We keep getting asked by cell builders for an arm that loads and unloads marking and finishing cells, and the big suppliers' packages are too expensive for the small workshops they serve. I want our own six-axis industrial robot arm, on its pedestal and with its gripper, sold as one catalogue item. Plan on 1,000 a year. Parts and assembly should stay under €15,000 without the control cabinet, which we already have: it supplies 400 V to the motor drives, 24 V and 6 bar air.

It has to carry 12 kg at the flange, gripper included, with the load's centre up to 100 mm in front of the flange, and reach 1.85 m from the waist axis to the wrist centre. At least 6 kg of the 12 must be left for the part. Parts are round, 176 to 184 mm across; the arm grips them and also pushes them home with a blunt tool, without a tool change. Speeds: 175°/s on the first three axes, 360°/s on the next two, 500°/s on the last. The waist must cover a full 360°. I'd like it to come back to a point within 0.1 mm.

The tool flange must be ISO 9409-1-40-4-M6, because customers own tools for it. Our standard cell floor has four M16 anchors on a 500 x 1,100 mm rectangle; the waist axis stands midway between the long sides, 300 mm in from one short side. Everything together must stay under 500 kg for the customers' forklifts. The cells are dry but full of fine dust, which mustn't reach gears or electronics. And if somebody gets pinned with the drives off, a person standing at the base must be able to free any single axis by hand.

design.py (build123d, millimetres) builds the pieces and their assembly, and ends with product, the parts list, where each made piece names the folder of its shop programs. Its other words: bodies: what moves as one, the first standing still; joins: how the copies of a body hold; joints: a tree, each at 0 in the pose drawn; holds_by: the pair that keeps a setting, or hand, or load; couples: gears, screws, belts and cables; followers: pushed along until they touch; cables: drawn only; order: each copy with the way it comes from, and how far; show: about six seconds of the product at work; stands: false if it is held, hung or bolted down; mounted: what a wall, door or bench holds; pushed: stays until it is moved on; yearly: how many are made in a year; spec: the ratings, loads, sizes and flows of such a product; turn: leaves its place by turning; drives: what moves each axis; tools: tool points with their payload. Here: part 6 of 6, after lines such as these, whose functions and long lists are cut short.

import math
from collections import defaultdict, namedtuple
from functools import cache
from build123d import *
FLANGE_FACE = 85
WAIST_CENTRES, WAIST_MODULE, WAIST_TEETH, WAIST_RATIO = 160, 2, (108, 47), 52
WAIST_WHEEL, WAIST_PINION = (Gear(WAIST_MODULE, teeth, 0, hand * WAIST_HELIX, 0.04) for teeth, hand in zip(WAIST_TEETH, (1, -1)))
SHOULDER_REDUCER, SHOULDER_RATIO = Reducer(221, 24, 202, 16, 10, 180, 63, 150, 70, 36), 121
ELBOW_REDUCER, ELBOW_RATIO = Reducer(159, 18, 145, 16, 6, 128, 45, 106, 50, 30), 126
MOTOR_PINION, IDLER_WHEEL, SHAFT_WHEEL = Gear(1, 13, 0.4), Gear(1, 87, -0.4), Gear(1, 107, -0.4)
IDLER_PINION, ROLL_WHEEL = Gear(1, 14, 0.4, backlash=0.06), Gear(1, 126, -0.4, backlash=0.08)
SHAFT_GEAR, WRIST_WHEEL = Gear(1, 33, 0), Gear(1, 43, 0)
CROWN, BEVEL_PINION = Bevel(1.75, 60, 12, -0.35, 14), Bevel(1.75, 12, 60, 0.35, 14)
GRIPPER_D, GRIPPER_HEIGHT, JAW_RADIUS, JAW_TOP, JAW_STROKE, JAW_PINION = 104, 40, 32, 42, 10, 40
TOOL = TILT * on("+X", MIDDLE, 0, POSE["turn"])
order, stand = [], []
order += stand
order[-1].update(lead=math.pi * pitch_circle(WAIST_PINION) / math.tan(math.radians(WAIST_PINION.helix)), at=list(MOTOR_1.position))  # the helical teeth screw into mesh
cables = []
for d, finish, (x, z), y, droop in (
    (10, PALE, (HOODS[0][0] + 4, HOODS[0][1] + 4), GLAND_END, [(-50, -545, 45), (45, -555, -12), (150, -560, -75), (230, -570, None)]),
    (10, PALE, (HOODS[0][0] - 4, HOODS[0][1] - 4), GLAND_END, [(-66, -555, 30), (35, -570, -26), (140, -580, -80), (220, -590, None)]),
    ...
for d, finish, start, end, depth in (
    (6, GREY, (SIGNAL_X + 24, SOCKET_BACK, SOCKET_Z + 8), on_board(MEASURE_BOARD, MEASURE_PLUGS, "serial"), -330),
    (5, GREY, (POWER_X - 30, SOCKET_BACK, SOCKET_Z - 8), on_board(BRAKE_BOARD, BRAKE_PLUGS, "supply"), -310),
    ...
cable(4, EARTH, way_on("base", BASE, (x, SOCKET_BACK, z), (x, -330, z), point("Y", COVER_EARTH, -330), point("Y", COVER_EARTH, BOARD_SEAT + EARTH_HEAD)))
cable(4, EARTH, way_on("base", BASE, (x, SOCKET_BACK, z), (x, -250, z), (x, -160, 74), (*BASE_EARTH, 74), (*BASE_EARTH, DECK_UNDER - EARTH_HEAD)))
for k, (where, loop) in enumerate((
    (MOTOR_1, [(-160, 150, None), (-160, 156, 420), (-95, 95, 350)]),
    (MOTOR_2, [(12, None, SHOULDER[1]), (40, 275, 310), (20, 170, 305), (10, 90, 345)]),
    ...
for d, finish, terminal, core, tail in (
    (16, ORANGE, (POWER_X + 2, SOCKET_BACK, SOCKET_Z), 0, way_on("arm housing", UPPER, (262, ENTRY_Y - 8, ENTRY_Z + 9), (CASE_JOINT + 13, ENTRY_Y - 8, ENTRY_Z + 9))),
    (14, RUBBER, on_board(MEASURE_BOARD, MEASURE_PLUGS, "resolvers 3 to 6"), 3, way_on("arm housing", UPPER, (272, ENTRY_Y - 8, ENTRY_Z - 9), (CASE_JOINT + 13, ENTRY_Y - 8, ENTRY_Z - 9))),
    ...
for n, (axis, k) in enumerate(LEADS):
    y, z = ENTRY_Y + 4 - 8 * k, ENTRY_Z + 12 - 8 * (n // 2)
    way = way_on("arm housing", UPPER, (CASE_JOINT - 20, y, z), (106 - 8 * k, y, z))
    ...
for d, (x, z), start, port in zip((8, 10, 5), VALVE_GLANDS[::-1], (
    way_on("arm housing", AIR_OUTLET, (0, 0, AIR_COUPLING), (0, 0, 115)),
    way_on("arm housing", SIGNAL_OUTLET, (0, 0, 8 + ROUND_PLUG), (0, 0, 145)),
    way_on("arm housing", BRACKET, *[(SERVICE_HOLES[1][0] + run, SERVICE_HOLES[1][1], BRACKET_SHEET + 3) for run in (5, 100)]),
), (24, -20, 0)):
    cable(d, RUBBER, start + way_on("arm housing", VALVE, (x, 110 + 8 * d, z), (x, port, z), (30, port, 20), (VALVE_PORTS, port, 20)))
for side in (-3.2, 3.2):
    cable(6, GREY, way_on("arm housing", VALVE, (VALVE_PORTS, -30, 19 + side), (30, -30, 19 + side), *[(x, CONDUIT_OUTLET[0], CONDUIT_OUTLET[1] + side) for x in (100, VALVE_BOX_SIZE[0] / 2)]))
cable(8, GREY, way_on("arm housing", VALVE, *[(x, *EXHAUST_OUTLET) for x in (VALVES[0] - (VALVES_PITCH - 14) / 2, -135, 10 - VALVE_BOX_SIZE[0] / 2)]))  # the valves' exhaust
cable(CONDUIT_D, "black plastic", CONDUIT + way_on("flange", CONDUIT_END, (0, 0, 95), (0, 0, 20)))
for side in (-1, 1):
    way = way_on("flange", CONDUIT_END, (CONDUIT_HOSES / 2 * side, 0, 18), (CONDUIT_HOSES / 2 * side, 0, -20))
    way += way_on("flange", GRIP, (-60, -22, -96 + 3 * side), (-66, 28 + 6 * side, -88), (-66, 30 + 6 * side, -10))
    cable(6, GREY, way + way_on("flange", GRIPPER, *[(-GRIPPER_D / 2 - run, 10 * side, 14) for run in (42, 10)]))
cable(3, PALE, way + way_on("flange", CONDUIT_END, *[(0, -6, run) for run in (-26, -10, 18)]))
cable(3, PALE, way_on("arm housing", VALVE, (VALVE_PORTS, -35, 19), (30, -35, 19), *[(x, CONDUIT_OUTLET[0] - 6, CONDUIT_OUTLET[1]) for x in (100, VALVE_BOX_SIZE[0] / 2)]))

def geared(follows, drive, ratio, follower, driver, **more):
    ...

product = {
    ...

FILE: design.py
    # The wrist is a differential: the bend motor also follows roll, and the turn motor roll and bend; each couple names one joint
    # Shims under the bevels and the shift of the wrist motors are set at each mesh's tightest spot; with the fixed meshes, about 6, 6 and 12 minutes of arc stay on axes 4, 5 and 6
    "couples": [
        geared("waist wheel", "waist", -WAIST_RATIO, "Waist reducer input-1", "Waist reducer carrier-1", unit=True),
        geared("waist rotor", "waist wheel", -WAIST_WHEEL.teeth / WAIST_PINION.teeth, "Waist pinion-1", "Waist wheel-1"),
        geared("shoulder rotor", "shoulder", SHOULDER_RATIO, "Shoulder reducer input-1", "Shoulder reducer carrier-1", unit=True),
        geared("elbow rotor", "elbow", -ELBOW_RATIO, "Elbow reducer input-1", "Elbow reducer carrier-1", unit=True),
        geared("idler", "roll", -ROLL_WHEEL.teeth / IDLER_PINION.teeth, "Idler shaft-1", "Roll wheel-1"),
        geared("roll rotor", "idler", -IDLER_WHEEL.teeth / MOTOR_PINION.teeth, "Motor pinion-1", "Idler wheel-1"),
        geared("bend pinion", "bend", CROWN.teeth / BEVEL_PINION.teeth, "Bevel pinion-2", "Crown wheel-2"),
        geared("outer shaft", "bend pinion", -WRIST_WHEEL.teeth / SHAFT_GEAR.teeth, "Outer gear-1", "Wrist wheel-2"),
        geared("bend rotor", "outer shaft", -SHAFT_WHEEL.teeth / MOTOR_PINION.teeth, "Motor pinion-2", "Bend wheel-1"),
        geared("mitre shaft", "turn", -1, "Mitre gear-1", "Mitre gear-2"),
        geared("turn pinion", "mitre shaft", -CROWN.teeth / BEVEL_PINION.teeth, "Bevel pinion-1", "Crown wheel-1"),
        geared("inner shaft", "turn pinion", -WRIST_WHEEL.teeth / SHAFT_GEAR.teeth, "Inner gear-1", "Wrist wheel-1"),
        geared("turn rotor", "inner shaft", -SHAFT_WHEEL.teeth / MOTOR_PINION.teeth, "Motor pinion-3", "Turn wheel-1"),
        geared("gripper pinion", "jaw 1", math.degrees(2 / JAW_PINION), "Gripper pinion-1", "Gripper jaw-1", unit=True),
        *[geared(f"jaw {k}", "gripper pinion", math.radians(JAW_PINION / 2), f"Gripper jaw-{k}", "Gripper pinion-1", unit=True) for k in (2, 3, 4)],
    ],
    # Ratios 119.5, 121, 126, 60.2, 53.6 and 53.6; rated: the motor's torque through them at 80 to 85 %, or the gearing's rating if that is less
    # The brake of axis 6 slips at 34 N m at the flange (mitre roots 400 MPa, flanks 1320 MPa); an emergency stop with 12 kg passes 22 N m of it through the mitres
    "drives": [
        {"joint": "waist", "by": ["Large motor stator-1", "Large motor rotor-1"], "rated": 960, "peak": 2400, "speed": 175, "brake": True},
        {"joint": "shoulder", "by": ["Large motor stator-2", "Large motor rotor-2"], "rated": 1220, "peak": 3000, "speed": 175, "brake": True},
        {"joint": "elbow", "by": ["Medium motor stator-1", "Medium motor rotor-1"], "rated": 390, "peak": 950, "speed": 175, "brake": True},
        {"joint": "roll", "by": ["Small motor stator-1", "Small motor rotor-1"], "rated": 65, "peak": 130, "speed": 360, "brake": True},
        {"joint": "bend", "by": ["Small motor stator-2", "Small motor rotor-2"], "rated": 55, "peak": 110, "speed": 360, "brake": True, "with": "roll"},
        {"joint": "turn", "by": ["Short motor stator-1", "Short motor rotor-1"], "rated": 20, "peak": 24, "speed": 500, "brake": True, "with": "bend"},  # limited to what the mitre gears bear for good; it turns with roll too
        {"joint": "jaw 1", "by": ["Gripper body-1", "Gripper pinion-1"], "rated": 400, "peak": 400, "speed": 100},
    ],
    "tools": [{"on": "Tool flange-1", "at": list((TOOL * Pos(0, 0, FLANGE_FACE)).position), "payload_kg": 12}],
    # Supply, all from the controller's cabinet through the two floor connectors:
    #   400 V three-phase from one servo inverter a motor: 6 A, 18 A peak, to motors 1 and 2 (4 x 1.5 mm2 and a brake pair, screened, pale
    #   cables); 3 A, 8 A peak, to motor 3 and 1 A, 3 A peak, to motors 4 to 6 (4 x 0.75 mm2 and a brake pair, thin wall; orange cable,
    #   splitter, orange leads). Protective earth runs in each of these cables. Power and resolver plugs don't fit each other's sockets.
    #   24 V brake rail, fused at 4 A and switched in the cabinet, to the brake board; from there one core a brake goes back to
    #   the power socket and on in its motor's power cable. The board's six buttons release one brake each from the steady 24 V,
    #   which reaches their transistors only through a relay, while a seventh button is held; a check line tells the cabinet of a welded
    #   relay or a shorted transistor before each start. A suppressor diode clamps the coils at -28 V, so that the brakes close at once.
    #   The board opens the brakes of axes 2 and 3 only in short pulses, so that a released arm sinks in steps.
    #   24 V 0.2 A and RS-422 from the signal socket to the measurement board, which excites the six resolvers, samples their twelve
    #   pairs together and closes the thermistor chain (pale cables; black cable, splitter, grey leads). When the 24 V fails it samples on from
    #   the 7.2 V battery (0.15 A) until all six motors have stood for 2 s; then it sleeps at 0.5 mA on average: ten months of switched-off time.
    #   24 V 0.5 A and 6 bar air through the round socket and the coupling to the valve terminal, whose input reads the gripper's jaw sensor.
    #   The stop buttons are on cabinet and pendant: they open the drive and brake contactors, and the springs close the brakes.
    #   Earth leads run from the power socket to studs on connector cover and base, and from the arm housing to the valve box.
    # The ranges are the arm's own. The conduit belongs to the tool: while it is fitted, the cell's soft limits keep roll and turn within 90 degrees of the pose as drawn
    # The loops at shoulder and elbow and the conduit hang free between their ends
    "cables": cables,
    "order": order,  # screws on gears, shafts and stops get threadlocker, and flat gaskets are drawn unsqueezed
    "show": [
        {"move": {"shoulder": 25, "elbow": 5, "roll": -34, "bend": -27, "turn": 26, "jaw 1": 5}, "seconds": 1.1},
        {"move": {"jaw 1": -5}, "seconds": 0.3},
        {"move": {"shoulder": -12, "elbow": -28, "bend": 43}, "seconds": 0.8},
        {"move": {"waist": -185, "roll": 20, "turn": 60}, "seconds": 1.4},
        {"move": {"shoulder": 45, "elbow": -28, "roll": -34, "bend": -14, "turn": 26}, "seconds": 1},
        {"move": {"jaw 1": 5}, "seconds": 0.3},
        {"move": {"waist": 0, "shoulder": 0, "elbow": 0, "roll": 0, "bend": 0, "turn": 0, "jaw 1": 0}, "seconds": 1.6},
    ],
    "stands": False,
    "mounted": ["Pedestal foot-1", "Pedestal foot-2"],  # by four M16 floor anchors
    "spec": {"grams": 284000 + 161000 + 4500 + 4500, "volts": 400, "mates": [["Tool flange-1", "PCD 40"]]},  # the arm, and estimates for pedestal, valve box and gripper
}
